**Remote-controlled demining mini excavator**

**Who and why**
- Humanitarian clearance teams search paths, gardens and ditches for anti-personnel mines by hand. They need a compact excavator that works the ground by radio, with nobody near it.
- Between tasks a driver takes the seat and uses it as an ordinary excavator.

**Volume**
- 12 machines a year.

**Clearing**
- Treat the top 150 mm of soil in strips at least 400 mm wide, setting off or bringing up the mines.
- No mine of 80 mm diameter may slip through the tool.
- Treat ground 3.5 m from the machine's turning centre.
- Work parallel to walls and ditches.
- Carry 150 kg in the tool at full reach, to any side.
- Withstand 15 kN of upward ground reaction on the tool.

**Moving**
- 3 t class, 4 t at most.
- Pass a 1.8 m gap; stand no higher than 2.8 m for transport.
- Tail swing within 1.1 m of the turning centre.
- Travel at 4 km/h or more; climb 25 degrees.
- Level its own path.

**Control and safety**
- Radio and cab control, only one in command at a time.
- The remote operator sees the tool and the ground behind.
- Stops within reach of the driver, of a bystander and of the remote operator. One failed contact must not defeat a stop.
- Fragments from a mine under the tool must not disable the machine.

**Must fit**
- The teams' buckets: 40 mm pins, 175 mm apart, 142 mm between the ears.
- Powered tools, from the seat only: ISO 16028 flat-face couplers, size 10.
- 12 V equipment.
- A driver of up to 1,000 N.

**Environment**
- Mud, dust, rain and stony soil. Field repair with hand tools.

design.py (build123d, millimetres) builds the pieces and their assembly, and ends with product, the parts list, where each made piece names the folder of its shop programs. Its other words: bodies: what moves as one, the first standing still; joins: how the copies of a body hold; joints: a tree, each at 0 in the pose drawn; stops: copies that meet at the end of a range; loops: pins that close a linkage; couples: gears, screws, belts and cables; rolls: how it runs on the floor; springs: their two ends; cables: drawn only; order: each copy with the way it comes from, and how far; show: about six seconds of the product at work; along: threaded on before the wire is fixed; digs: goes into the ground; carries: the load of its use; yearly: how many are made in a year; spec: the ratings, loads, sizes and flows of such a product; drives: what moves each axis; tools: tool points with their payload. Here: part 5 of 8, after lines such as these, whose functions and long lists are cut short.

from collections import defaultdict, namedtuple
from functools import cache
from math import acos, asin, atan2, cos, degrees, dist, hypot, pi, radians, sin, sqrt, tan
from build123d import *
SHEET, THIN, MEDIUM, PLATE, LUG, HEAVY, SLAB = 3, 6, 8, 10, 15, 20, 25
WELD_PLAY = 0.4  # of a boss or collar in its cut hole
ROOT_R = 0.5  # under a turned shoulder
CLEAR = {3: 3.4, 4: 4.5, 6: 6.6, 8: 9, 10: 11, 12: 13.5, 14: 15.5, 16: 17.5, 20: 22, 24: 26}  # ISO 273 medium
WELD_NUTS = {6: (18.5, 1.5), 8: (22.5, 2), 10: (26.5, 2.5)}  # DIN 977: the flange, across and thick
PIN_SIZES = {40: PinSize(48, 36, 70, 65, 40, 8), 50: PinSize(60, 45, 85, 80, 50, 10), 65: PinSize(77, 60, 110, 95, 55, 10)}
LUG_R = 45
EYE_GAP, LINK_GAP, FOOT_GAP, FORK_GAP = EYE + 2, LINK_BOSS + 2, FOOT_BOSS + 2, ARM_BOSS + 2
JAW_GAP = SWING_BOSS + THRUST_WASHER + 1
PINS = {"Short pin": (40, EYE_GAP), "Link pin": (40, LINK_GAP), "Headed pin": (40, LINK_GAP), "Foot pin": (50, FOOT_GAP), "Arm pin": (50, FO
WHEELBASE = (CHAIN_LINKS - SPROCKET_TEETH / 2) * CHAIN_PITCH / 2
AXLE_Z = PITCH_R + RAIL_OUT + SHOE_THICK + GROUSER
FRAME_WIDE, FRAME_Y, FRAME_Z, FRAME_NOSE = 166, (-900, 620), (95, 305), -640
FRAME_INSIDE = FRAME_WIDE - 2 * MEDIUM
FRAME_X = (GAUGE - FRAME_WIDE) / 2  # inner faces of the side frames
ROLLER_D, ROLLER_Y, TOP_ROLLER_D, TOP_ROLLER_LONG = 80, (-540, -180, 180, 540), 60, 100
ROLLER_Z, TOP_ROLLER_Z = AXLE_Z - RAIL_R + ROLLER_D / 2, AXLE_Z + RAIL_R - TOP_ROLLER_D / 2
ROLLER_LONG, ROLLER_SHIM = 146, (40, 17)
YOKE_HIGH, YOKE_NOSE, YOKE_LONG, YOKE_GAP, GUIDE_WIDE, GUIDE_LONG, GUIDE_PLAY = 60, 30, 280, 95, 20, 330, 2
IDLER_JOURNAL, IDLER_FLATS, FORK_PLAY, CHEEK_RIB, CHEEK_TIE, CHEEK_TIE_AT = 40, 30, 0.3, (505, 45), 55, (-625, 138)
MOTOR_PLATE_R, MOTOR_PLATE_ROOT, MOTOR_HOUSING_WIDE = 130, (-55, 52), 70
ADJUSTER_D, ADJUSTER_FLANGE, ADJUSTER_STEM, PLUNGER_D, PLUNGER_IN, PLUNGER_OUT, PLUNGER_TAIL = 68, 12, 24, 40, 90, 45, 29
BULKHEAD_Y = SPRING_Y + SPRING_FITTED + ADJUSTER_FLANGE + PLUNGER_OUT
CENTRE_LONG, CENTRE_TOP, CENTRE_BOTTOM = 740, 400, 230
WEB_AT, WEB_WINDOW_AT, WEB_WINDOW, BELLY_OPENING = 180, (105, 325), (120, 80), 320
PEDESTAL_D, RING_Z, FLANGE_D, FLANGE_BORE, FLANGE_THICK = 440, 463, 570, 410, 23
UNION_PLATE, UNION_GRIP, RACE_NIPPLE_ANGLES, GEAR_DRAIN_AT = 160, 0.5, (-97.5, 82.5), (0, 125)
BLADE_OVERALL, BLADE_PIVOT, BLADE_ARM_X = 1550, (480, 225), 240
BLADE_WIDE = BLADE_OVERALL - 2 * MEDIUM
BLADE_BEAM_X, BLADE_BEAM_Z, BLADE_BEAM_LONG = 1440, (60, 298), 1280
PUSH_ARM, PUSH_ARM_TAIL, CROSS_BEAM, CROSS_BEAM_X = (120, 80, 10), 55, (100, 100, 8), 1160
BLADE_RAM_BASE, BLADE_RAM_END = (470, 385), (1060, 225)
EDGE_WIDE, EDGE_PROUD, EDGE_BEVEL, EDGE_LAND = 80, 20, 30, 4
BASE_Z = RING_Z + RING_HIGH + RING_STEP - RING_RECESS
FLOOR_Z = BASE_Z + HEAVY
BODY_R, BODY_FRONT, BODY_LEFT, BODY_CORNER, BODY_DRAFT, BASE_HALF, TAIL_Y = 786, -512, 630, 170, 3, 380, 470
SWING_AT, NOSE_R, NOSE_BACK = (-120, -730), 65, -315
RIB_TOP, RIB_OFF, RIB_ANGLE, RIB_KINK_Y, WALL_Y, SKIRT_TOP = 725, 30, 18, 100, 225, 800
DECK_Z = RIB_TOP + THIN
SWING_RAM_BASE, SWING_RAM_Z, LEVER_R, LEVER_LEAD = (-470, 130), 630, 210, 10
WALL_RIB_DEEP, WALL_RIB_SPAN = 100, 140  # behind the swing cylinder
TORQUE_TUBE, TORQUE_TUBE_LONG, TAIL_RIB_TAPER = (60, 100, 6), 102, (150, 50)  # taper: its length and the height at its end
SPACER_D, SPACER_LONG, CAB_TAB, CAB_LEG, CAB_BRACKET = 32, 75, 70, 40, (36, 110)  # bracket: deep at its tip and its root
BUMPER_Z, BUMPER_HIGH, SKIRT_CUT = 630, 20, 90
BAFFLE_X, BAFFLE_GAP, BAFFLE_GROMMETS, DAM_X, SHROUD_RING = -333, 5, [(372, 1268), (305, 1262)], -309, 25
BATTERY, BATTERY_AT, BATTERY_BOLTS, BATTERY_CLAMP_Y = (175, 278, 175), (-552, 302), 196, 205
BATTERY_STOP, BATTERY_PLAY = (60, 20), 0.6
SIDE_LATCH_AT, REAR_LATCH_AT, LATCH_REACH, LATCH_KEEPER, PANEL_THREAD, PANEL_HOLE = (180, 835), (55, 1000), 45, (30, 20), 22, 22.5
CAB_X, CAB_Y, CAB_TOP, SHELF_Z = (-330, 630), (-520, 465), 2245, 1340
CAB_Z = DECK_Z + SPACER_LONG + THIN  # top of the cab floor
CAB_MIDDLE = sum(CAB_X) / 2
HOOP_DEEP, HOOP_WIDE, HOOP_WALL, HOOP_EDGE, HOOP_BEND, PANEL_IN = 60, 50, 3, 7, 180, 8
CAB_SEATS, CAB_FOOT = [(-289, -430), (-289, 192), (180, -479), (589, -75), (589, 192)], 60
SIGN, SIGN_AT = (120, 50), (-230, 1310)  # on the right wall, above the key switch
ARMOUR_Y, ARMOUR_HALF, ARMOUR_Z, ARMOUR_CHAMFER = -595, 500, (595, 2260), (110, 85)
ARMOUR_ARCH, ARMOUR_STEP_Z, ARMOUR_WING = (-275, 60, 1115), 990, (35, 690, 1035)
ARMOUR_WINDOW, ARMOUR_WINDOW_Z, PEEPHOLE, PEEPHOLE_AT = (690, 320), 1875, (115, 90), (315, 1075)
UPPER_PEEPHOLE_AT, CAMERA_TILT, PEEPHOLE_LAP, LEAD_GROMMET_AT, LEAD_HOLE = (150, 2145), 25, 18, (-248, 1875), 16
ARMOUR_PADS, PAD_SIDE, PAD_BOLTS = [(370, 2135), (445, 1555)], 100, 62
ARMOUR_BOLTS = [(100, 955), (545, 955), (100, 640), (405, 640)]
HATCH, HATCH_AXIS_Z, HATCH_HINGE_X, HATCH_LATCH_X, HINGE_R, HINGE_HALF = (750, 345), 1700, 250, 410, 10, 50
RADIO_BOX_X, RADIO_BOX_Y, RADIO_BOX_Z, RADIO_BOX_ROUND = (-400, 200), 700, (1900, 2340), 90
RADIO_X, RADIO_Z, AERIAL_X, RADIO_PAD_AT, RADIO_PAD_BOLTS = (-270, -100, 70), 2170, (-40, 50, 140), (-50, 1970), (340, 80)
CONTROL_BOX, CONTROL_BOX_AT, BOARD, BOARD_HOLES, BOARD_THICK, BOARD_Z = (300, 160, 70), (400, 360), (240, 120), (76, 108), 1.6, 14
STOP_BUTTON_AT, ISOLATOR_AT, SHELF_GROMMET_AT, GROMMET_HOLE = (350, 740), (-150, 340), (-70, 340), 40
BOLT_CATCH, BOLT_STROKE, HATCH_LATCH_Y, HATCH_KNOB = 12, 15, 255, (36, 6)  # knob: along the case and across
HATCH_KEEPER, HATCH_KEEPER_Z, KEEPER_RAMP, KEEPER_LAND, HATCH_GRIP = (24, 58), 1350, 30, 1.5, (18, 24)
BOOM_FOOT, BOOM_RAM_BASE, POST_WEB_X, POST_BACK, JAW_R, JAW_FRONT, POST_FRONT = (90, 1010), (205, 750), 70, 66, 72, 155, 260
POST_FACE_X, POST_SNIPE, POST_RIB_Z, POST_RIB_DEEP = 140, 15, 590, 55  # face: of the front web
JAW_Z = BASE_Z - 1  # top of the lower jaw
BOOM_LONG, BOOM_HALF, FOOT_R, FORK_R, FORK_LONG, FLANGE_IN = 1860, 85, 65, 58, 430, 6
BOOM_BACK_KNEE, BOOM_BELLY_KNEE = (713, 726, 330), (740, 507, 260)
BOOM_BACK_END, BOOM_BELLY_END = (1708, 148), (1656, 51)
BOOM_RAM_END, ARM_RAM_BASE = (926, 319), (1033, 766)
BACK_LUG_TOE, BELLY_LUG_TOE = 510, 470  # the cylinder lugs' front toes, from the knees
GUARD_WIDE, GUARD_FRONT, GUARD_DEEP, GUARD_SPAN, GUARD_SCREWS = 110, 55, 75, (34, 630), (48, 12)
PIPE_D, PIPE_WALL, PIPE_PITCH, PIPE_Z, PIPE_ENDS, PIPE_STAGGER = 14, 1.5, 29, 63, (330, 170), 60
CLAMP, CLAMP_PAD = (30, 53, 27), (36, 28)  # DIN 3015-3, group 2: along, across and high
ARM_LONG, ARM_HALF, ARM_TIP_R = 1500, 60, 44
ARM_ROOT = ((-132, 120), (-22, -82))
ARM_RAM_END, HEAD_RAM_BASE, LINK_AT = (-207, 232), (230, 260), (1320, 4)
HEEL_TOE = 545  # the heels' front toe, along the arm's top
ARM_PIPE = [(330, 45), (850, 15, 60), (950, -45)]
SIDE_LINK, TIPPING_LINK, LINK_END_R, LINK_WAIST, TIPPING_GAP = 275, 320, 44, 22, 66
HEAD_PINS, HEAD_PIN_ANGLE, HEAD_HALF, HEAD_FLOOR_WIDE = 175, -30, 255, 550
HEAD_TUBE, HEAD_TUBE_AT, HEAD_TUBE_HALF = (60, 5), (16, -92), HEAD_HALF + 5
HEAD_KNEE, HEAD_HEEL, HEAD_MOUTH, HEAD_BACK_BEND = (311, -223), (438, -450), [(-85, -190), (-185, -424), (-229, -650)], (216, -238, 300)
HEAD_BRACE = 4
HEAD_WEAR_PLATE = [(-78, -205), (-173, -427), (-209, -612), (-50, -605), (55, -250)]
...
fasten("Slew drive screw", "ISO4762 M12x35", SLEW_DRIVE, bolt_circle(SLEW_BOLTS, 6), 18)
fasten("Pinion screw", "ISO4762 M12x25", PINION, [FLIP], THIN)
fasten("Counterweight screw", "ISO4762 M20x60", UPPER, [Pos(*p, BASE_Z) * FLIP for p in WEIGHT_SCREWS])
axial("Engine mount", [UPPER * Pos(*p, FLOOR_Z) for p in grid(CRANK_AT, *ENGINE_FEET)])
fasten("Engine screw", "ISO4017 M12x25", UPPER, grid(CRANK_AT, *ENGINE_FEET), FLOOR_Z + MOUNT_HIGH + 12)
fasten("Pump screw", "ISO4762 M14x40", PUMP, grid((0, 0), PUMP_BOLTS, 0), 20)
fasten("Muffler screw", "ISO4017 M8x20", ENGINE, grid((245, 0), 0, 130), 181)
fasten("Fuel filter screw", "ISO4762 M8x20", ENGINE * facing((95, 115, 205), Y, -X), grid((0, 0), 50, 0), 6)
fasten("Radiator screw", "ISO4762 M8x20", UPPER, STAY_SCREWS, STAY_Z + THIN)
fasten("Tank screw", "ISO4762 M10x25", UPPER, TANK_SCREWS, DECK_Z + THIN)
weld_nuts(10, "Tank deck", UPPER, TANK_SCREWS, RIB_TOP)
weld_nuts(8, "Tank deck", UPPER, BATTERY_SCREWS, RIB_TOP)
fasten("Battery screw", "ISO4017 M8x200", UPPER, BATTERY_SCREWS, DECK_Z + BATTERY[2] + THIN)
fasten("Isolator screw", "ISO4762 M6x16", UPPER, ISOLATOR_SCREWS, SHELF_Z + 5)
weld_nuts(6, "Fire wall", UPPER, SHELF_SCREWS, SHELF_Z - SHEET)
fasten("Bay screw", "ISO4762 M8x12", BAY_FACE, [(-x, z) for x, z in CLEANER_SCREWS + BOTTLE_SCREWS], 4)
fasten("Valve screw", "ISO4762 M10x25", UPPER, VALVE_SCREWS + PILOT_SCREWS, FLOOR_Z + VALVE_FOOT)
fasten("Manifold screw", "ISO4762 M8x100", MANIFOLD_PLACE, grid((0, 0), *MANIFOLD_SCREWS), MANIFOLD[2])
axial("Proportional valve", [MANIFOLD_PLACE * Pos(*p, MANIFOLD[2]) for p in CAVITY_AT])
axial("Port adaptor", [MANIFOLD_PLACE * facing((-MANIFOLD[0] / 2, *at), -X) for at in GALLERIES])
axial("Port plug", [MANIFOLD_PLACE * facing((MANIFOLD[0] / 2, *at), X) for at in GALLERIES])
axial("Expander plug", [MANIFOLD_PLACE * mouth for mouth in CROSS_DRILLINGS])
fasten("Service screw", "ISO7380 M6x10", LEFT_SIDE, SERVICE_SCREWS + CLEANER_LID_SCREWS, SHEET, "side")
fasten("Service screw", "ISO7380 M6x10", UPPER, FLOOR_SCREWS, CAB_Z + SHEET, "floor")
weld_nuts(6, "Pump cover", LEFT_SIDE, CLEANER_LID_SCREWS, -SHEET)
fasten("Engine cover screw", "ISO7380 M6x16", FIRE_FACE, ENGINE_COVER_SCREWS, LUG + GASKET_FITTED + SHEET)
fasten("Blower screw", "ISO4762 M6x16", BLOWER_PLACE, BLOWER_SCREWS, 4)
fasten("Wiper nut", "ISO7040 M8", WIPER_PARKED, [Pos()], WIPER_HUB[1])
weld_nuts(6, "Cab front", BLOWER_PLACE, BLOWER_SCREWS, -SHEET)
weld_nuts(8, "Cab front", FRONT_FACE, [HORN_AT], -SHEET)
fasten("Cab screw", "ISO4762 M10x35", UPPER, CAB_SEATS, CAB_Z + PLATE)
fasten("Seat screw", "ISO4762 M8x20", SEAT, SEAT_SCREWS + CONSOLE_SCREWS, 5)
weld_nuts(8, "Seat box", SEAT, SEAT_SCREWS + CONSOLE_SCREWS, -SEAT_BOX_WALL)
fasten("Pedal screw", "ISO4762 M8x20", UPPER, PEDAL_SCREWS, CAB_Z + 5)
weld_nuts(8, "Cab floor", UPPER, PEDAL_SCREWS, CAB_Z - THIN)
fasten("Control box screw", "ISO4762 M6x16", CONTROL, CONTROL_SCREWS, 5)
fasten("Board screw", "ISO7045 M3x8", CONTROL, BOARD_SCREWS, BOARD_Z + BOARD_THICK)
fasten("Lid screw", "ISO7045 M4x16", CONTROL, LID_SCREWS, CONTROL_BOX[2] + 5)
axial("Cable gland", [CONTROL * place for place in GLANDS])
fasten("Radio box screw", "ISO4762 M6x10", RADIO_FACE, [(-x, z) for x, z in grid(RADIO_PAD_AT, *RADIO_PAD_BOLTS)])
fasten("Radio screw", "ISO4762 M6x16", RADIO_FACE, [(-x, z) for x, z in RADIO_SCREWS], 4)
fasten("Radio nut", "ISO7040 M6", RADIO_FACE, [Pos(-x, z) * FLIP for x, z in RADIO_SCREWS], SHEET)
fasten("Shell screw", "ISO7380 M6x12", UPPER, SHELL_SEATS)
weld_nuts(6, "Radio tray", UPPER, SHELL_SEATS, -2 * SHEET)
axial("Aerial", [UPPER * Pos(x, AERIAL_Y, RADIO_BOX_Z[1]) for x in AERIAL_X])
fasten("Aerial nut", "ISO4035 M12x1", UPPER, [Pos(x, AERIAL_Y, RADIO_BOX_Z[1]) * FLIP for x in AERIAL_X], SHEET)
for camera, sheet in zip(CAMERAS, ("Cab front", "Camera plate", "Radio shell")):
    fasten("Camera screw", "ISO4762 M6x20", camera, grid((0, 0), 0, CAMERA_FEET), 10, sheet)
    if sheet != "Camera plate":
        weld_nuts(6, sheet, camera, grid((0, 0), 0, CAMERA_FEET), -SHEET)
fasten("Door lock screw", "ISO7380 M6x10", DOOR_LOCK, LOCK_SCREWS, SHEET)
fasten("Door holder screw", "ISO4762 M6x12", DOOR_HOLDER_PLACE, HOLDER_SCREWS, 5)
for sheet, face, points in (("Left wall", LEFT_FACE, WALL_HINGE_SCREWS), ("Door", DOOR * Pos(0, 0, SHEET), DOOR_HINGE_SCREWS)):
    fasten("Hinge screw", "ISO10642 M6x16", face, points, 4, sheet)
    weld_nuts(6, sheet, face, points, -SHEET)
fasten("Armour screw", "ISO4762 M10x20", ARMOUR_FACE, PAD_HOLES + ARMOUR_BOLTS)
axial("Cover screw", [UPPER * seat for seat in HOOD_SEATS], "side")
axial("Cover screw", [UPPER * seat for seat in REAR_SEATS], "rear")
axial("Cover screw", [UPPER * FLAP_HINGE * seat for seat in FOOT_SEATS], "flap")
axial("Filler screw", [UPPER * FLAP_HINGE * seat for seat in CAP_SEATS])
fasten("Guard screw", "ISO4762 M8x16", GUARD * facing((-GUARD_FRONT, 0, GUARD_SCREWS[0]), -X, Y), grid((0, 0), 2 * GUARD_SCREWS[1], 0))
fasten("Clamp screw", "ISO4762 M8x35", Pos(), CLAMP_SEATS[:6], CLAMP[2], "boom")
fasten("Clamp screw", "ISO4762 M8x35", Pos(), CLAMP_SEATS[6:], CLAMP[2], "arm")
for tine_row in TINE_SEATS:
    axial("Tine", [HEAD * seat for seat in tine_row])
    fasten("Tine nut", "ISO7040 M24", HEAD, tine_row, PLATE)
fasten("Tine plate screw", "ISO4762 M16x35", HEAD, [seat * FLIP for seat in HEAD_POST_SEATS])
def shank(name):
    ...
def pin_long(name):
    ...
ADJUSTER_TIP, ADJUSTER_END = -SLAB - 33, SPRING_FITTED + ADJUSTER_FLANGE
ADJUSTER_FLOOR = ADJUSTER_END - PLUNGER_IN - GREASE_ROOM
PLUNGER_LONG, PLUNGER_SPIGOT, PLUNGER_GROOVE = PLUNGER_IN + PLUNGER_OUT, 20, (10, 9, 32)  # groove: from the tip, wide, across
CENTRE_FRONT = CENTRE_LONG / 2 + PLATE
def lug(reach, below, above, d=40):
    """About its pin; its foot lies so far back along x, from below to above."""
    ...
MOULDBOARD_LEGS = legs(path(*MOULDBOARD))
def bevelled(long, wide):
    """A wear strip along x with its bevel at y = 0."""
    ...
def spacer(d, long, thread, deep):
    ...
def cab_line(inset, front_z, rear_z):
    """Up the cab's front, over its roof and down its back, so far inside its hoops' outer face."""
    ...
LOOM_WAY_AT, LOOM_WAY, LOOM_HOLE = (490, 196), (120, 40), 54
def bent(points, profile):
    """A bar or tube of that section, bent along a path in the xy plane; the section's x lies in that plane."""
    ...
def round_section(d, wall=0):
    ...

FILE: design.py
# ================================================================ Armour
def make_armour_plate():
    left, right, (low, top), (across_, down) = CAB_MIDDLE + ARMOUR_HALF, CAB_MIDDLE - ARMOUR_HALF, ARMOUR_Z, ARMOUR_CHAMFER
    (arch_right, arch_left, arch_top), (wing, wing_low, wing_top) = ARMOUR_ARCH, ARMOUR_WING
    edge = [(arch_left, low, 6), (left, low, 6), (left, wing_low - wing), (left + wing, wing_low), (left + wing, wing_top, 6), (left, wing_top, 6), (left, top - down), (left - across_, top), (right + across_, top), (right, top - down)]
    with BuildPart() as part:
        extrude(outline(*edge, (right, ARMOUR_STEP_Z, 6), (arch_right, ARMOUR_STEP_Z, 6), (arch_right, arch_top, 40), (arch_left, arch_top, 40)), MEDIUM)
        cut_through(panel((CAB_MIDDLE, ARMOUR_WINDOW_Z), *ARMOUR_WINDOW, 12))
        for at in (PEEPHOLE_AT, UPPER_PEEPHOLE_AT):
            cut_through(panel(at, *PEEPHOLE, 25))
        holes(CLEAR[10], PAD_HOLES + ARMOUR_BOLTS)
    return part.part


def knob_slot(play):
    at, wide = HATCH_KNOB
    return wrapped((0, at - BOLT_STROKE, wide / 2 + play), (0, at, wide / 2 + play))


def make_hatch():
    """From its hinge's edge down, with a pull tab, and slots for the bolt's knob and the keeper."""
    half, high, tab = HATCH[0] / 2, HATCH[1], HATCH_LATCH_X - CAB_MIDDLE
    side = [(26, -high), (26, -high - 12, 6), (9, -high - 12), (9, -high - 50, 8)]
    with BuildPart() as part:
        extrude(outline((-half, 0, 6), (-half, -high, 6), *[(tab - x, *rest) for x, *rest in side], *[(tab + x, *rest) for x, *rest in side[::-1]], (half, -high, 6), (half, 0, 6)), MEDIUM)
        cut_through(HATCH_LATCH_SEAT * knob_slot(1.5))
        cut_through(panel((tab, HATCH_KEEPER_Z + PLATE / 2 - 1 + HINGE_R - HATCH_AXIS_Z), HATCH_KEEPER[0] + 4, PLATE + 9, 2))
    return part.part


KEEPER_RUN = (PLATE - KEEPER_LAND) / tan(radians(KEEPER_RAMP))
KEEPER_EYE, KEEPER_EYE_AT = 9, (0, HATCH_KEEPER[1] - 2 * HINGE_R - MEDIUM - 5)


def make_hatch_keeper():
    """From its nose. It stands through the hanging hatch, whose bolt rides up its ramp and springs into its eye."""
    wide, long = HATCH_KEEPER
    with BuildPart() as part:
        extrude(upright(-wide / 2) * outline((0, 0), (long, 0), (long, PLATE), (KEEPER_RUN, PLATE), (0, KEEPER_LAND)), wide)
        holes(KEEPER_EYE, [KEEPER_EYE_AT])
    return part.part


def make_peephole_pane():
    with BuildPart() as part:
        extrude(panel((0, 0), *[size + 2 * PEEPHOLE_LAP for size in PEEPHOLE], 25 + PEEPHOLE_LAP), PLATE)
    return part.part


ROOF_BEND = path(*cab_line(PANEL_IN, CAB_Z, SHELF_Z))[1]


def make_camera_plate():
    """Stands on the roof's bend, and tilts the high camera toward the head."""
    _, y, z = (HIGH_CAMERA.inverse() * UPPER * Pos(0, *ROOF_BEND[:2])).position
    foot = y + sqrt(ROOF_BEND[2] ** 2 - (z + THIN) ** 2)
    with BuildPart() as part:
        extrude(outline((-20, foot), (30, foot), (30, 36, 8), (-20, 36, 8)), THIN)
        holes(6, grid((0, 0), 0, CAMERA_FEET))
        Hole(CAMERA_BOOT[0] / 2 + 0.5)
    return part.part


def make_hatch_latch():
    with BuildPart() as part:
        add(block(-12, 12, 0, 55, 0, 20, 3))
        add(drum((0, 4, MEDIUM + 5), Y, 8.1, 51), mode=Mode.SUBTRACT)
        cut_through(knob_slot(0.02))
    return part.part


def make_hatch_bolt():
    """With the hatch up, it catches behind the window's top edge. Its knob stands out on both sides of the hatch."""
    tip = ARMOUR_WINDOW_Z + ARMOUR_WINDOW[1] / 2 + BOLT_CATCH - HATCH_AXIS_Z - HINGE_R - HATCH_LATCH_Y
    with BuildPart() as part:
        add(drum((0, tip, MEDIUM + 5), -Y, 8, tip - 22))
        chamfer(part.edges().sort_by(Axis.Y)[-1], 1)
        add([drum((0, HATCH_KNOB[0], -2 * MEDIUM), Z, HATCH_KNOB[1], 2 * MEDIUM + 24), drum((0, HATCH_KNOB[0], 24), Z, *HATCH_GRIP)])
    return part.part


def make_buffer():
    with BuildPart() as part:
        add(drum((0, 0, 0), Z, 25, 2 * HINGE_R - MEDIUM))
    return part.part


def make_armour_pad():
    with BuildPart() as part:
        extrude(panel((0, 0), PAD_SIDE, PAD_SIDE, 8), LUG)
        holes(10, grid((0, 0), PAD_BOLTS, PAD_BOLTS))
    return part.part


def make_pillar_stay():
    with BuildPart() as part:
        extrude(outline((0, -40), (CAB_Y[0] - ARMOUR_BACK_Y - LUG, -40), (CAB_Y[0] - ARMOUR_BACK_Y - LUG, 40), (0, 40)), PLATE)
    return part.part


def make_roof_stay():
    with BuildPart() as part:
        with BuildSketch():
            add(outline((0, -40), (150, -40), (150, 40), (0, 40)))
            with Locations((ROOF_BEND[0] - ARMOUR_BACK_Y - LUG, ROOF_BEND[1] - ARMOUR_PADS[0][1])):
                Circle(-ROOF_BEND[2], mode=Mode.SUBTRACT)
            add(panel((150, 0), 70, 100), mode=Mode.SUBTRACT)
        extrude(amount=PLATE)
    return part.part


# ================================================================ Remote control
RADIO_INSIDE = RADIO_BOX_X[1] - RADIO_BOX_X[0] - 2 * SHEET
SHELL_LINE = [(CAB_Y[1], RADIO_BOX_Z[0]), (RADIO_BOX_Y, RADIO_BOX_Z[0], 30), (RADIO_BOX_Y, RADIO_BOX_Z[1], RADIO_BOX_ROUND), (CAB_Y[1], RADIO_BOX_Z[1])]


def make_radio_pad():
    with BuildPart() as part:
        extrude(panel((0, 0), RADIO_PAD_BOLTS[0] + 60, RADIO_PAD_BOLTS[1] + 36, 10), PANEL_IN)
        holes(6, grid((0, 0), *RADIO_PAD_BOLTS))
        Hole(LOOM_HOLE / 2)
    return part.part


def make_radio_tray():
    low, high, flange = RADIO_BOX_Z[0] + SHEET, RADIO_BOX_Z[1] - SHEET, SHELL_SCREW_Y + 14
    through = lambda points: [facing((x, CAB_Y[1], z), Y) for x, z in points]
    with BuildPart() as part:
        extrude(upright(RADIO_BOX_X[0] + SHEET + 0.5) * strip(path((flange, high), (CAB_Y[1], high, 2 * SHEET), (CAB_Y[1], low, 2 * SHEET), (flange, low)), SHEET), RADIO_INSIDE - 1)
        holes(CLEAR[6], through(grid(RADIO_PAD_AT, *RADIO_PAD_BOLTS)))
        holes(GROMMET_HOLE, through([RADIO_PAD_AT]))
        holes(CLEAR[6], through(RADIO_SCREWS))
        holes(CLEAR[6], [(x, SHELL_SCREW_Y, low) for x in SHELL_SCREW_X])
    return part.part


def make_radio_shell():
    x, z = REAR_CAMERA_AT
    with BuildPart() as part:
        extrude(upright(RADIO_BOX_X[0] + SHEET) * strip(path(*SHELL_LINE), SHEET), RADIO_INSIDE)
        holes(CLEAR[6], [(x, SHELL_SCREW_Y, RADIO_BOX_Z[0]) for x in SHELL_SCREW_X])
        holes(12.5, [(x, AERIAL_Y, RADIO_BOX_Z[1]) for x in AERIAL_X], 2 * SHEET)
        holes(PANEL_HOLE, [BEACON_AT], 2 * SHEET)
        holes(CLEAR[6], [facing((-x, RADIO_BOX_Y, at), Y) for _, at in grid((x, z), 0, CAMERA_FEET)], 2 * SHEET)
        holes(CAMERA_BOOT[0] + 1, [facing((-x, RADIO_BOX_Y, z), Y)], 2 * SHEET)
    return part.part


def make_radio_end():
    with BuildPart() as part:
        extrude(outline(*SHELL_LINE), SHEET)
    return part.part


def make_radio():
    with BuildPart() as part:
        add([block(-30, 30, -95, 95, 0, 4, 6), block(-62, 62, -72, 72, 0, 48, 8), drum((0, 50, 48), Z, 10, 12), drum((0, -50, 48), Z, 16, 14)])
        holes(CLEAR[6], grid((0, 0), 0, 170))
    return part.part


def make_aerial():
    with BuildPart() as part:
        revolve(half_section((0, -12), (6, -12), (6, 0), (16, 0), (16, 12), (7, 30), (5, 150), (0, 150)))
    return part.part


def make_beacon():
    with BuildPart() as part:
        revolve(half_section((0, -14), (PANEL_THREAD / 2, -14), (PANEL_THREAD / 2, 0), (42, 0), (42, 12), (38, 12), (35, 55, 14), (0, 55)))
    return part.part


def make_horn():
    """A disc horn on its stud."""
    with BuildPart() as part:
        revolve(half_section((0, -14), (4, -14), (4, 0), (14, 0), (14, 6), (28, 6), (28, 26), (45, 30), (45, 38), (22, 42), (0, 42)))
    return part.part


def make_horn_button():
    return make_panel_switch((22, 22, 4))


def make_sign():
    with BuildPart() as part:
        extrude(panel((0, 0), *SIGN, 4), 1)
    return part.part


def make_camera():
    """About its foot's screws; the lens looks along z, to one side of them, and the lead leaves by a boot between them."""
    with BuildPart() as part:
        add([block(-12, 22, -32, 32, 0, 10, 5), block(12, CAMERA_OFF + 40, -30, 30, 9, 52, 8), drum((CAMERA_OFF, 0, 52), Z, 48, 18), drum((0, 0, 0), -Z, *CAMERA_BOOT)])
        holes(36, [(CAMERA_OFF, 0, 70)], 5)
        holes(CLEAR[6], grid((0, 0), 0, CAMERA_FEET))
    return part.part


def make_stop_button():
    """22 mm mushroom button, from the panel's face."""
    with BuildPart() as part:
        revolve(half_section((0, -45), (9.5, -45), (9.5, -14), (11, -14), (11, 0), (15, 0), (15, 10), (11, 10), (11, 18), (20, 18), (20, 27), (13, 33), (0, 33)))
    return part.part


def make_panel_switch(grip):
    """A 22 mm rotary control, from the panel's face, with a key or knob of that length, width and height."""
    long, wide, high = grip
    with BuildPart() as part:
        revolve(half_section((0, -45), (9.5, -45), (9.5, -14), (11, -14), (11, 0), (15, 0), (15, 10), (0, 10)))
        add(block(-wide / 2, wide / 2, -long / 2, long / 2, 10, 10 + high, wide / 2 - 0.5))
    return part.part


def make_stop_button_nut():
    with BuildPart() as part:
        add(hexagon(27, 0, 6))
        Hole(11)
    return part.part


def make_control_box():
    """A die-cast box with fixing ears, corner posts and eight bosses for the board."""
    long, wide, high = CONTROL_BOX
    with BuildPart() as part:
        add([block(-long / 2, long / 2, -wide / 2, wide / 2, 0, high, 8), block(-long / 2 - 22, long / 2 + 22, -66, 66, 0, 5, 6)])
        add(block(4 - long / 2, long / 2 - 4, 4 - wide / 2, wide / 2 - 4, 4, high, 4), mode=Mode.SUBTRACT)
        add([*[drum((*p, 4), Z, 13, high - 4) for p in LID_SCREWS], *[drum((*p, 4), Z, 7, BOARD_Z - 4) for p in BOARD_SCREWS]])
        holes(CLEAR[6], CONTROL_SCREWS)
        holes(4, [(*p, high) for p in LID_SCREWS], 15)
        holes(3, [(*p, BOARD_Z) for p in BOARD_SCREWS], 9)
        holes(20, GLANDS, 6)
    return part.part


def make_control_lid():
    with BuildPart() as part:
        extrude(panel((0, 0), *CONTROL_BOX[:2], 8), 5)
        holes(CLEAR[4], LID_SCREWS)
    return part.part


def make_cable_gland():
    with BuildPart() as part:
        add([drum((0, 0, 0), -Z, 20, 9), hexagon(24, 0, 5), drum((0, 0, 0), Z, 20, 8)])
        revolve(half_section((0, 7), (12, 7), (12, 18), (9, 24), (0, 24)))
        Hole(6.1)
    return part.part


def make_controller_board():
    with BuildPart() as part:
        extrude(panel((0, 0), *BOARD), BOARD_THICK)
        holes(3.2, BOARD_SCREWS)
    return part.part


# ================================================================ Swing post
CHEEK_OUT = FOOT_GAP / 2 + HEAVY


def make_post_cheek():
    """A window in line with the boom cylinder's pin lets that pass."""
    low = JAW_Z - SLAB
    with BuildPart() as part:
        extrude(wrapped((POST_BACK, low, 0), (JAW_FRONT, low, 0), (POST_FRONT - 80, 650, 80), (POST_FRONT - 80, 790, 80), (*BOOM_FOOT, 62), (POST_BACK, JAW_Z + JAW_GAP + SLAB, 0)), HEAVY)
        collar_holes(50, BOOM_FOOT)
        holes(60, [BOOM_RAM_BASE])
    return part.part


def make_post_jaw():
    half = FOOT_GAP / 2
    with BuildPart() as part:
        extrude(wrapped((0, 0, JAW_R), (-half, -POST_BACK, 0), (-half, -JAW_FRONT, 0), (half, -JAW_FRONT, 0), (half, -POST_BACK, 0)), SLAB)
        collar_holes(65, (0, 0))
    return part.part


def make_post_web():
    with BuildPart() as part:
        extrude(panel((0, JAW_GAP / 2), FOOT_GAP, JAW_GAP), LUG)
    return part.part


def make_post_front_web():
    """Closes the post to a box against the boom's twist; its sniped corners pass the jaws' welds and drain it"""
    with BuildPart() as part:
        add(make_post_web())
        chamfer(part.edges().filter_by(Axis.Z), POST_SNIPE)
    return part.part


def make_post_rib():
    """Between the cheeks, in line with the lower swing lever and under the boom cylinder's lugs."""
    with BuildPart() as part:
        extrude(panel((0, -POST_RIB_DEEP / 2), FOOT_GAP, POST_RIB_DEEP), LUG)
    return part.part


def make_boom_base_lug():
    return lug(BOOM_RAM_BASE[0] - POST_FACE_X, POST_RIB_Z + LUG - BOOM_RAM_BASE[1], 25)


def make_swing_lever():
    with BuildPart() as part:
        extrude(wrapped((*LEVER_END, LUG_R), (-CHEEK_OUT, -190, 0), (-CHEEK_OUT, -POST_BACK - 4, 0)), LUG)
        collar_holes(40, LEVER_END)
    return part.part


# ================================================================ Boom
BOOM_INSIDE = 2 * (BOOM_HALF - THIN)


def make_boom_side():
    belly, back = path(BELLY_START, BOOM_BELLY_KNEE, BOOM_BELLY_END), path(BOOM_BACK_END, BOOM_BACK_KNEE, BACK_START)
    with BuildPart() as part:
        extrude(wrapped(FOOT_CIRCLE, *belly[1:], *back[:2]), THIN)
        boss_holes(50, (0, 0))
    return part.part


def make_boom_back():
    with BuildPart() as part:
        extrude(strip(BOOM_BACK, MEDIUM, -FLANGE_IN - MEDIUM), BOOM_INSIDE / 2, both=True)
    return part.part


def make_boom_belly():
    with BuildPart() as part:
        extrude(strip(BOOM_BELLY, MEDIUM, FLANGE_IN), BOOM_INSIDE / 2, both=True)
    return part.part


def cross_plate(long, wide, vent=0, thick=THIN):
    """A plain plate of a box section, from the origin along x."""
    with BuildPart() as part:
        extrude(panel((long / 2, 0), long, wide), thick)
        if vent:
            holes(vent, [(long / 2, 0)])
    return part.part


def make_boom_foot_cap():
    return cross_plate(dist(*BOOM_CAPS[0]), BOOM_INSIDE, 7)


def make_boom_tip_cap():
    return cross_plate(dist(*BOOM_CAPS[1]), BOOM_INSIDE)


def make_boom_baffle():
    return cross_plate(dist(*BOOM_CAPS[2]), BOOM_INSIDE, 50)


def make_toe_baffle(name):
    return cross_plate(dist(*TOE_BAFFLES[name]), BOOM_INSIDE, 50, PLATE)


def make_boom_fork():
    """About the arm's pivot, back along the boom's upper leg. Its thickness takes the twist of a sweeping head"""
    half = dist(BOOM_BACK_END, BOOM_BELLY_END) / 2 - 10
    with BuildPart() as part:
        extrude(wrapped((0, 0, FORK_R), (-FORK_LONG + 110, half - 30, 30), (-FORK_LONG + 20, 0, 20), (-FORK_LONG + 110, 30 - half, 30)), SLAB)
        collar_holes(50, (0, 0))
    return part.part


def make_boom_end_lug():
    """Stands on the belly, ahead of the knee."""
    rear, front = toward(BOOM_BELLY_KNEE, BOOM_BELLY_END, 130), toward(BOOM_BELLY_KNEE, BOOM_BELLY_END, BELLY_LUG_TOE, FLANGE_IN - 8)
    with BuildPart() as part:
        with BuildSketch():
            add(wrapped((*BOOM_RAM_END, LUG_R), (*front, 0), (*polar(60, heading(BOOM_BELLY_KNEE, BOOM_BELLY_END) + 90, front), 0), (*toward(BOOM_BELLY_KNEE, BOOM_BELLY_END, 130, 20), 0), (*rear, 0)))
            add(strip(BOOM_BELLY, 150, FLANGE_IN), mode=Mode.SUBTRACT)
        extrude(amount=LUG)
        collar_holes(40, BOOM_RAM_END)
    return part.part


def make_arm_base_lug():
    foot = lambda along, up=0: (*toward(BOOM_BACK_KNEE, BOOM_BACK_END, along, up - FLANGE_IN), 0)
    with BuildPart() as part:
        with BuildSketch():
            add(wrapped(foot(90, -60), foot(BACK_LUG_TOE, -60), foot(BACK_LUG_TOE, 10), (*ARM_RAM_BASE, LUG_R), foot(90, -20)))
            add(strip(BOOM_BACK, 150, -FLANGE_IN - 150), mode=Mode.SUBTRACT)
        extrude(amount=LUG)
        collar_holes(40, ARM_RAM_BASE)
    return part.part


def make_rod_guard():
    half, legs_to = GUARD_WIDE / 2, GUARD_DEEP - GUARD_FRONT
    with BuildPart() as part:
        extrude(Pos(0, 0, GUARD_SPAN[0]) * strip(path((legs_to, half), (-GUARD_FRONT, half, 2 * SHEET), (-GUARD_FRONT, -half, 2 * SHEET), (legs_to, -half)), SHEET), GUARD_SPAN[1] - GUARD_SPAN[0])
        holes(CLEAR[8], [facing((0, s * GUARD_SCREWS[1], GUARD_SCREWS[0]), X) for s in (-1, 1)])
    return part.part


def make_boom_pipe():
    return bent(BOOM_PIPE, round_section(PIPE_D, PIPE_WALL))


def make_long_pipe():
    """Runs on past its neighbour at both ends, which gives a spanner room at the union nuts."""
    return bent(LONG_PIPE, round_section(PIPE_D, PIPE_WALL))


def make_clamp_pad():
    with BuildPart() as part:
        extrude(panel((0, 0), *CLAMP_PAD, 3), PLATE)
        Hole(4)
    return part.part


def make_clamp_half():
    """Half a twin pipe clamp, without its cover plate"""
    long, wide, high = CLAMP
    with BuildPart() as part:
        add(block(-long / 2, long / 2, -wide / 2, wide / 2, 0, high / 2 - 0.5))
        holes(PIPE_D, [facing((0, s * PIPE_PITCH / 2, high / 2), X) for s in (-1, 1)])
        Hole(CLEAR[8] / 2)
    return part.part


# ================================================================ Arm and linkage
ARM_INSIDE = 2 * (ARM_HALF - THIN)


def make_arm_side():
    with BuildPart() as part:
        extrude(wrapped((*ARM_ROOT[0], 0), (*ARM_ROOT[1], 0), (ARM_LONG, 0, ARM_TIP_R)), THIN)
        boss_holes(50, (0, 0))
        boss_holes(40, LINK_AT, (ARM_LONG, 0))
    return part.part


def make_arm_top():
    return cross_plate(ARM_FLANGES[0][2] - ARM_FLANGES[0][1], ARM_INSIDE)


def make_arm_bottom():
    return cross_plate(ARM_FLANGES[1][2] - ARM_FLANGES[1][1], ARM_INSIDE)


def make_arm_root_cap():
    return cross_plate(ARM_ROOT_CAP[1] - ARM_ROOT_CAP[0], ARM_INSIDE)


def make_arm_tip_cap():
    return cross_plate(ARM_TIP_CAP[1] - ARM_TIP_CAP[0], ARM_INSIDE, 7)


def make_arm_baffle():
    """Stands under the heels' toes and takes their load straight to the side plates"""
    return cross_plate(ARM_BAFFLE[1] - ARM_BAFFLE[0], ARM_INSIDE, 30, PLATE)


def make_arm_heel():
    """Carries the arm cylinder's rod and the head cylinder's base."""
    seat = [toward(*ARM_ROOT, 150, FLANGE_IN), toward(*ARM_ROOT, meet(ARM_ROOT, FLANGE_IN, ARM_TOP, -FLANGE_IN), FLANGE_IN), toward(*ARM_TOP, HEEL_TOE, -FLANGE_IN), toward(*ARM_TOP, HEEL_TOE, 4)]
    with BuildPart() as part:
        extrude(wrapped((*ARM_RAM_END, LUG_R), (*toward(*ARM_ROOT, 150, -6), 0), *[(*p, 0) for p in seat], (*HEAD_RAM_BASE, LUG_R)), LUG)
        collar_holes(40, ARM_RAM_END, HEAD_RAM_BASE)
        cut_through(wrapped((-80, 205, 20), (140, 200, 45)))
    return part.part


def make_arm_pipe():
    return bent(ARM_PIPE, round_section(PIPE_D, PIPE_WALL))


def make_coupler():
    """A flat-face quick coupler on the pipe's end."""
    with BuildPart() as part:
        revolve(half_section((PIPE_D / 2, -14), (12, -14), (12, 10), (15, 10), (15, 45), (0, 45), (0, 0), (PIPE_D / 2, 0)))
    return part.part


def dog_bone(long):
    """The outline of a link between two eyes."""
    waist = 3 * LINK_END_R
    run = sqrt((LINK_END_R + waist + 0.5) ** 2 - (LINK_WAIST + waist) ** 2)
    lower = [(x, -LINK_WAIST - waist, -waist) for x in (run, long - run)]
    return wrapped((0, 0, LINK_END_R), *lower, (long, 0, LINK_END_R), *[(x, -y, r) for x, y, r in lower[::-1]])


def make_side_link():
    with BuildPart() as part:
        extrude(dog_bone(SIDE_LINK), LUG)
        collar_holes(40, (0, 0), (SIDE_LINK, 0))
    return part.part


def make_tipping_plate():
    with BuildPart() as part:
        extrude(dog_bone(TIPPING_LINK), LUG)
        boss_holes(40, (0, 0), (TIPPING_LINK, 0))
    return part.part


TIPPING_WEB = (62, TIPPING_LINK - 42)


def make_tipping_web():
    return cross_plate(TIPPING_WEB[1] - TIPPING_WEB[0], TIPPING_GAP)


# ================================================================ Head
def make_head_floor():
    with BuildPart() as part:
        extrude(strip(path(*FLOOR_CORNERS), PLATE), HEAD_FLOOR_WIDE / 2, both=True)
    return part.part


def make_head_lip():
    return bevelled(HEAD_FLOOR_WIDE, LIP_WIDE)


def make_head_side():
    with BuildPart() as part:
        with BuildSketch():
            add(wrapped(*[(*p, 0) for p in (*HEAD_MOUTH, (300, -650), HEAD_HEEL, HEAD_KNEE, (68, -108))], (*HEAD_TUBE_AT, HEAD_TUBE[0] / 2 + 10)))
            add(strip(path(*FLOOR_CORNERS), 300, PLATE - 300), mode=Mode.SUBTRACT)
        extrude(amount=MEDIUM)
        holes(HEAD_TUBE[0] + WELD_PLAY, [HEAD_TUBE_AT])
    return part.part


def make_wear_plate():
    with BuildPart() as part:
        extrude(outline(*[(*p, 10) for p in HEAD_WEAR_PLATE]), THIN)
    return part.part


def make_head_back():
    with BuildPart() as part:
        extrude(strip(HEAD_BACK, THIN, -THIN), HEAD_HALF - MEDIUM, both=True)
    return part.part


def make_head_brace():
    """Closes the tube and the back's bend to a box, which takes the ears' torque out to the sides."""
    with BuildPart() as part:
        extrude(panel((dist(*HEAD_BRACE_LINE) / 2, 0), dist(*HEAD_BRACE_LINE), 2 * (HEAD_HALF - MEDIUM)), HEAD_BRACE)
    return part.part


def make_head_tube():
    with BuildPart() as part:
        extrude(round_section(*HEAD_TUBE), HEAD_TUBE_HALF, both=True)
    return part.part


def make_head_plug():
    with BuildPart() as part:
        Cylinder((HEAD_TUBE[0] - WELD_PLAY) / 2 - HEAD_TUBE[1], THIN, align=(Align.CENTER, Align.CENTER, Align.MIN))
    return part.part

def make_head_ear():
    tube_r = HEAD_TUBE[0] / 2
    seat = [polar(tube_r + 8, 170, HEAD_TUBE_AT), HEAD_TUBE_AT, toward(*legs(HEAD_BACK)[0], 0, -2), toward(*legs(HEAD_BACK)[0], 60, -20), (150, -285), (230, -285)]
    with BuildPart() as part:
        with BuildSketch():
            add(wrapped((0, 0, LUG_R), *[(*p, 0) for p in seat], (*HEAD_PIN, LUG_R)))
            add(strip(HEAD_BACK, 200, -200), mode=Mode.SUBTRACT)
            with Locations(HEAD_TUBE_AT):
                Circle(tube_r + WELD_PLAY / 2, mode=Mode.SUBTRACT)
        extrude(amount=LUG)
        collar_holes(40, (0, 0), HEAD_PIN)
    return part.part


def make_head_post():
    return spacer(HEAD_POST_D, HEAD_POST_LONG, 16, 32)


def make_tine_plate():
    line = path(FACET_CORNERS[0], *[(*p, FACET_BEND + PLATE) for p in FACET_CORNERS[1:-1]], FACET_CORNERS[-1])
    with BuildPart() as part:
        extrude(strip(line, PLATE), TINE_PLATE_WIDE / 2, both=True)
        holes(TINE_HOLE, [seat * FLIP for row in TINE_SEATS for seat in row], 2 * PLATE)
        holes(CLEAR[16], [seat * FLIP for seat in HEAD_POST_SEATS], 2 * PLATE)
    return part.part


def make_tine():
    """From its shoulder: the stud above, the hexagon collar and the tapered, blunt shank below."""
    r, tip, stud = TINE_D / 2, TINE_TIP_D / 2, TINE_THREAD / 2
    shank = [(0, -TINE_LONG), (tip - 3, -TINE_LONG), (tip, 6 - TINE_LONG), (r, -TINE_COLLAR - 3 * TINE_FILLET), (r + TINE_FILLET, -TINE_COLLAR)]
    with BuildPart() as part:
        revolve(half_section(*shank, (r, 0), (stud, 0, ROOT_R), (stud, TINE_THREAD_LONG - 2), (stud - 2, TINE_THREAD_LONG), (0, TINE_THREAD_LONG)))
        add(hexagon(TINE_FLATS, -TINE_COLLAR, 0))
    return part.part


# ================================================================ Order of assembly
PLACES, BODIES, JOINS, PLACE_OF = defaultdict(list), defaultdict(list), [], {}
OUTWARD = (Z, -Z)  # for a pair of plates
REACH = 2500


def along(place, way):
    return [round(c, 5) for c in (Location((0, 0, 0), place.orientation) * Pos(way)).position]


def point(place):
    return [round(c, 3) for c in place.position]


def seats(piece, owner):
    return [place for whose, place in AXIAL[piece] if whose == owner]


def nearest(copies):
    return lambda place: [min(copies, key=lambda copy: (PLACE_OF[copy].position - place.position).length)]


class Bench:
    """The steps that build the machine, or a group of it that is built aside. A way is given in the piece's own frame."""

    def __init__(self, name, body):
        self.name, self.body, self.steps = name, body, []

    def copy(self, piece, place, body=None, **joins):
        PLACES[piece].append(place)
        name = f"{piece}-{len(PLACES[piece])}"
        PLACE_OF[name] = place
        BODIES[body or self.body].append(name)
        JOINS.extend([name, other, kind] for kind, others in joins.items() for other in (others(place) if callable(others) else others))
        return name

    def step(self, names, frame, way, by=None, travel=REACH):
        if by:
            self.steps.append({"put": names, "path": [along(frame, move) for move in (*by, way * travel)]})
        else:
            self.steps.append({"put": names, "from": along(frame, way), "travel": travel})

    def put(self, piece, places, way=Z, body=None, by=None, travel=REACH, **joins):
        """Copies go in one by one; by lists the moves from their place to where the way is free."""
        ways = way if isinstance(way, tuple) else (way,)
        names = []
        for k, place in enumerate(places if isinstance(places, list) else [places]):
            names.append(self.copy(piece, place, body, **joins))
            self.step(names[-1:], place, ways[k % len(ways)], by, travel)
        return names

    def fit(self, piece, owner=None, way=Z, body=None, travel=None, by=None, **joins):
        """Pieces that go in along their axis; where there is room, those that come from one side go in together."""
        sets = defaultdict(list)
        travel = travel or ((shank(FASTENERS[piece]) or 25) + 2 if piece in FASTENERS else 70)
        for place in seats(piece, owner):
            sets[tuple(along(place, way))].append(self.copy(piece, place, body, **joins))
        for names in sets.values():
            self.step(names, PLACE_OF[names[0]], way, by, travel)
        return [name for names in sets.values() for name in names]

    def reach_in(self, piece, owner, lift, to, way):
        """Screws in the cab: each comes along the way to that point of the plan, and from there over its hole."""
        for place in seats(piece, owner):
            x, y, _ = (UPPER.inverse() * place).position
            self.put(piece, place, way, by=[lift * Z, Vector(to[0] - x, to[1] - y)])

    def unit(self, fixed, moving, way=Z, by=None, **joins):
        """The two parts of a bought unit, each as (piece, place, body)."""
        names = [self.copy(*fixed, **joins), self.copy(*moving)]
        self.step(names, fixed[1], way, by)
        return names

    def mount(self, group, frame, way=Z, by=None):
        self.steps.append({"group": group.name, "steps": group.steps})
        self.step([f"@{group.name}"], frame, way, by)

    def nutted(self, piece, place, way=Z, **joins):
        """A sheet that first gets its weld nuts."""
        sheet = Bench(f"{piece.lower()} with nuts", self.body)
        names = sheet.put(piece, place, **joins)
        for d in WELD_NUTS:
            sheet.fit(f"Weld nut M{d}", piece, weld=names)
        self.mount(sheet, place, way)
        return names

    def collars(self, pivot, plates, way=Z):
        return self.fit(collar_of(pivot), pivot, way, weld=nearest(plates))

    def bushes(self, bore, housing, body=None):
        for piece in ("Bush", "Dust seal"):
            self.fit(f"{piece} {BORES[bore][0]}", bore, body=body, press=housing)

    def pin(self, pivot, body, nipple={"travel": 8}, screw={}, nut={}):
        """The pin, with its nipple, and the cross bolt that keeps it in its collar."""
        piece = PIVOTS[pivot][0]
        d = PINS[piece][0]
        self.fit(piece, pivot, -Z if piece == "Headed pin" else Z, body, pin_long(piece))
        self.fit("Pin nipple" if piece == "Headed pin" else "Grease nipple", pivot, body=body, **nipple)
        self.fit(f"Keeper screw {d}", pivot, body=body, **screw)
        self.fit(f"Keeper nut M{PIN_SIZES[d].keeper}", pivot, body=body, **nut)

    def cylinder(self, name, way=Y, by=None):
        title = name.capitalize()
        return self.unit((f"{title} barrel", RAM_BASES[name], f"{name} barrel"), (f"{title} rod", RAM_ENDS[name], f"{name} rod"), way, by)


machine = Bench("machine", "lower frame")

# Lower frame. Like the other frames it is MAG welded, then bored and painted before its bushes go in; the beads are not drawn
top = machine.put("Centre top", Pos())
walls = machine.put("Centre front", across(-CENTRE_LONG / 2), weld=top) + machine.put("Centre rear", across(CENTRE_FRONT), -Z, weld=top)
webs = machine.put("Cross web", pair(across(0), 2 * WEB_AT - PLATE, PLATE), -Y, weld=top)
braces = machine.put("Side web", pair(upright(0), 2 * WEB_AT - PLATE, PLATE), -Y, weld=top + webs)
centre = top + walls + webs + machine.put("Centre bottom", Pos(), -Z, weld=walls + webs + braces)
for side, s in SIDES.items():
    track = TRACKS[side]
    inner_half, outer_half = ("Right frame half", "Left frame half")[::s]
    inner = machine.put(inner_half, track, s * X, weld=centre)
    frame = inner + machine.put(outer_half, track, s * X, weld=inner)
    machine.put("Bulkhead", [track * across(y + LUG) * Pos(0, AXLE_Z) for y in (BULKHEAD_Y, FRAME_Y[1] - 2 * PLATE - LUG)], -Y, weld=frame)
    for up in (1, -1):
        guide = track * upright(0) * Pos(FRAME_Y[0] + 10, AXLE_Z + up * ((YOKE_HIGH + GUIDE_WIDE) / 2 + GUIDE_PLAY))
        for place, half in zip(pair(guide, FRAME_INSIDE - 2 * LUG, LUG), frame[::-s]):
            machine.put("Idler guide", place, -X, weld=[half])
    for t, half in zip((1, -1), frame[::-s]):
        machine.put("Cheek rib", track * facing((t * FRAME_WIDE / 2, FRAME_Y[0] + 10, AXLE_Z + t * LUG / 2), -t * Z, Y), -X, weld=[half])
    machine.put("Cheek tie", track * across(CHEEK_TIE_AT[0]) * Pos(0, CHEEK_TIE_AT[1]), -Y, weld=frame)
    plate, housing = [upright(s * (FRAME_X - inset) - thick / 2) * Pos(WHEELBASE / 2, AXLE_Z) for inset, thick in ((LUG / 2, LUG), (LUG + MOTOR_HOUSING_WIDE / 2, MOTOR_HOUSING_WIDE))]
    machine.put("Motor housing", housing, X, weld=walls[1:] + machine.put("Motor plate", plate, X, weld=inner + walls[1:]))
    for place, half in zip(pair(track * upright(0) * Pos(0, TOP_ROLLER_Z), TOP_ROLLER_LONG, PLATE), frame[::-s]):
        machine.put("Roller bracket", place, Y, weld=[half])
    machine.collars(f"{side} blade", machine.put("Blade pivot lug", pair(BLADE_ARMS[side] * Pos(*BLADE_PIVOT), LINK_GAP, LUG), X, weld=walls[:1]))
machine.put("Ring flange", Pos(0, 0, RING_Z - FLANGE_THICK), weld=machine.put("Pedestal", Pos(0, 0, CENTRE_TOP), weld=top))
machine.collars("blade base", machine.put("Blade base lug", pair(SIDE * Pos(*BLADE_RAM_BASE), EYE_GAP, LUG), X, weld=walls[:1]))

# Running gear
for k, place in enumerate(ROLLERS):
    machine.unit(("Roller shaft", place), ("Roller shell", place, f"roller {k + 1}"), -Y)
    machine.put("Roller shim", both_ends(place, ROLLER_LONG / 2), (-Y, Y), travel=80)
machine.fit("Roller screw")
for side, place in zip(SIDES, TOP_ROLLERS):
    machine.unit(("Top roller shaft", place), ("Top roller shell", place, f"{side} top roller"), Y)
machine.fit("Top roller screw")
for side in SIDES:
    axle, spring = IDLERS[side], TENSIONERS[side]
    yoke = Bench(f"{side} tensioner", f"{side} yoke")
    yoke.put("Yoke arm", pair(axle, YOKE_GAP, SLAB), -X, weld=yoke.put("Yoke head", spring * Pos(0, 0, -SLAB)))
    yoke.put("Recoil spring", spring)
    yoke.put("Adjuster", spring, body="lower frame")
    yoke.fit("Recoil nut", side, body="lower frame")
    plunger = Bench(f"{side} plunger", "lower frame")
    plunger.put("Plunger", spring * Pos(0, 0, ADJUSTER_END - PLUNGER_IN))
    plunger.put("Plunger seal", spring * Pos(0, 0, ADJUSTER_END - PLUNGER_IN + PLUNGER_GROOVE[0] + PLUNGER_GROOVE[1] / 2), -Z)
    yoke.put("Grease", spring * Pos(0, 0, ADJUSTER_FLOOR), body="lower frame")
    yoke.mount(plunger, spring)
    yoke.unit(("Idler shaft", axle), ("Idler", axle, f"{side} idler"), -X)
    yoke.fit("Idler screw", side)
    machine.mount(yoke, spring, -Z)
    machine.fit("Plunger nut", side)
    machine.fit("Tension valve", side, travel=8)
    machine.unit(("Drive case", SPROCKETS[side]), ("Drive hub", SPROCKETS[side], f"{side} track"))
    machine.fit("Drive screw", side, travel=170)
    machine.put("Sprocket", SPROCKETS[side], body=f"{side} track")
    machine.fit("Sprocket screw", side, body=f"{side} track")
    machine.steps.append({"put": [machine.copy("Track", TRACKS[side] * upright(0) * Pos(0, AXLE_Z))], "in_place": "opened"})
machine.unit(("Union body", Pos(0, 0, CENTRE_TOP)), ("Union spindle", UPPER * Pos(0, 0, CENTRE_TOP), "upper"))
machine.fit("Union screw")
machine.unit(("Inner ring", Pos(0, 0, RING_Z)), ("Outer ring", UPPER * Pos(0, 0, RING_Z), "upper"))
machine.fit("Inner ring screw")
machine.put("Grease nipple", [UPPER * Pos(0, 0, RING_Z) * port for port in RACE_NIPPLES], body="upper", travel=8)
machine.put("Port plug", Pos(*GEAR_DRAIN_AT, CENTRE_TOP - PLATE) * FLIP, travel=20)

# Blade
blade = Bench("blade", "blade")
beam = blade.put("Blade beam", SIDE)
blade.put("Blade rib", [arm * Pos(0, 0, -PLATE / 2) for arm in BLADE_ARMS.values()], X, weld=beam)
board = blade.put("Mouldboard", SIDE, X, weld=beam)
(edge_from, edge_to) = MOULDBOARD_LEGS[0]
edge = blade.put("Cutting edge", SIDE * facing((*toward(edge_from, edge_to, -EDGE_PROUD), 0), (*polar(1, heading(edge_from, edge_to) - 90), 0), -Z), weld=board)
blade.put("Blade cheek", pair(SIDE, BLADE_WIDE, MEDIUM), OUTWARD, weld=board + edge)
blade.put("Blade end", pair(SIDE, BLADE_BEAM_LONG, PLATE), OUTWARD, weld=board + beam)
push_arms = blade.put("Push arm", [arm * Pos(*BLADE_PIVOT) for arm in BLADE_ARMS.values()], -X, weld=beam)
blade.put("Push arm cap", [arm * Pos(*BLADE_PIVOT) * upright(-PUSH_ARM_TAIL - SHEET) for arm in BLADE_ARMS.values()], -Z, weld=nearest(push_arms))
beam = blade.put("Cross beam", SIDE * Pos(CROSS_BEAM_X + CROSS_BEAM[0] / 2, BLADE_PIVOT[1]), Y, weld=push_arms)
blade.collars("blade end", blade.put("Blade end lug", pair(SIDE * Pos(*BLADE_RAM_END) * Rot(0, 0, 180), EYE_GAP, LUG), X, weld=beam))
bosses = {side: blade.put("Frame link boss", BORES[f"{side} blade"][2], -Z, weld=nearest(push_arms)) for side in SIDES}
for side in SIDES:
    blade.bushes(f"{side} blade", bosses[side])
machine.mount(blade, SIDE, X)
for side in SIDES:
    machine.pin(f"{side} blade", "lower frame")
machine.cylinder("blade")
machine.pin("blade base", "lower frame")
machine.pin("blade end", "blade")

# Upper frame
upper = Bench("upper frame", "upper")
base = upper.put("Base plate", UPPER * Pos(0, 0, BASE_Z))
floors = [upper.put(piece, UPPER * Pos(0, 0, FLOOR_Z - thick), weld=base) for piece, thick in (("Right floor", THIN), ("Left floor", PLATE))]
swing_boss = upper.put("Swing boss", BORES["swing"][2], weld=base)
wall = upper.put("Cross wall", UPPER * across(WALL_Y + PLATE) * Pos(0, FLOOR_Z), Y, weld=base + floors[0] + floors[1])
ribs = upper.put("Right rib", UPPER * upright(RIGHT_RIB_X - LUG) * Pos(0, FLOOR_Z), Y, weld=base + wall) + upper.put("Left rib", UPPER * Pos(0, 0, FLOOR_Z), weld=base + wall)
tail_ribs, tube_at = [], Pos(WALL_Y - TORQUE_TUBE[0] / 2, FLOOR_Z + TORQUE_TUBE[1] / 2)
for rib, tube_x, rib_x in zip(ribs, TORQUE_TUBE_X, TAIL_RIB_X):
    tube = upper.put("Torque tube", UPPER * upright(tube_x) * tube_at, Y, weld=base + wall + [rib])
    upper.put("Rib nose", UPPER * upright(rib_x) * tube_at, Y, weld=base + wall + tube)
    tail_ribs += upper.put("Tail rib", UPPER * upright(rib_x) * Pos(WALL_Y + PLATE, FLOOR_Z), Y, weld=base + wall)
bracket = upper.put("Cab bracket", UPPER * across(CAB_SEATS[0][1] + SLAB / 2) * Pos(0, RIB_TOP), Y, weld=ribs[:1])
nose_web = upper.put("Nose web", UPPER * across(NOSE_BACK) * Pos(0, FLOOR_Z), Y, weld=base + ribs)
nose = upper.put("Nose plate", UPPER * Pos(0, 0, RIB_TOP), weld=ribs + swing_boss + bracket + nose_web)
for k in (1, 0):
    ear = upper.put("Swing base lug", pair(SWING_PLANE * Pos(*SWING_RAM_BASE) * Rot(0, 0, -90), EYE_GAP, LUG)[k], weld=wall)
    upper.put("Frame collar 40", seats("Frame collar 40", "swing base")[k], OUTWARD[k], weld=ear)
stiffeners = upper.put("Wall rib", [UPPER * upright(x - PLATE / 2) * Pos(WALL_Y + PLATE, FLOOR_Z) for x, _ in grid(SWING_RAM_BASE, WALL_RIB_SPAN, 0)], Y, weld=floors[0] + wall)
stiffeners += upper.put("Wall rib", UPPER * across(COOLER_POSTS[1][1] + PLATE / 2) * Pos(TAIL_RIB_X[0] - WALL_RIB_DEEP, FLOOR_Z), Y, weld=base + tail_ribs[:1])
skirt = upper.put("Right skirt", UPPER, weld=floors[0] + wall)
upper.put("Bumper", UPPER * Pos(0, 0, BUMPER_Z), -Z, weld=skirt)
tab = upper.put("Cab tab", UPPER * Pos(CAB_SEATS[1][0], WALL_Y - CAB_TAB / 2, RIB_TOP - LUG), weld=wall)
deck = upper.nutted("Tank deck", UPPER * Pos(0, 0, RIB_TOP), weld=skirt + wall + stiffeners + nose + bracket + tab)
skirt = upper.put("Left skirt", UPPER * Pos(0, 0, FLOOR_Z), weld=base + floors[1] + wall)
upper.put("Spacer", [UPPER * Pos(*at, DECK_Z) for at in CAB_SEATS[:2]], weld=deck)
sides = [Rot(0, 0, 90 * k) * Pos(0, BATTERY[1 - k % 2] / 2 + BATTERY_PLAY + THIN) * Rot(90, 0, 0) for k in range(4)]
upper.put("Battery stop", [UPPER * Pos(*BATTERY_AT, DECK_Z) * side for side in sides], Y, weld=deck)
tabs = [Pos(CAB_SEATS[2][0], BODY_FRONT + THIN + CAB_TAB / 2), Pos(*CAB_SEATS[3]) * Rot(0, 0, 90), Pos(CAB_SEATS[4][0], WALL_Y - CAB_TAB / 2)]
props = [*[upper.put("Cab leg", UPPER * tab * across(CAB_TAB / 2), Y, weld=under) for tab, under in zip(tabs, (base, floors[1]))], wall]
for at, tab, prop in zip(CAB_SEATS[2:], tabs, props):
    upper.put("Spacer", UPPER * Pos(*at, DECK_Z), weld=upper.put("Cab tab", UPPER * tab * Pos(0, 0, DECK_Z - LUG), weld=skirt + prop))
upper.put("Air dam", UPPER * upright(DAM_X), Y, weld=deck)
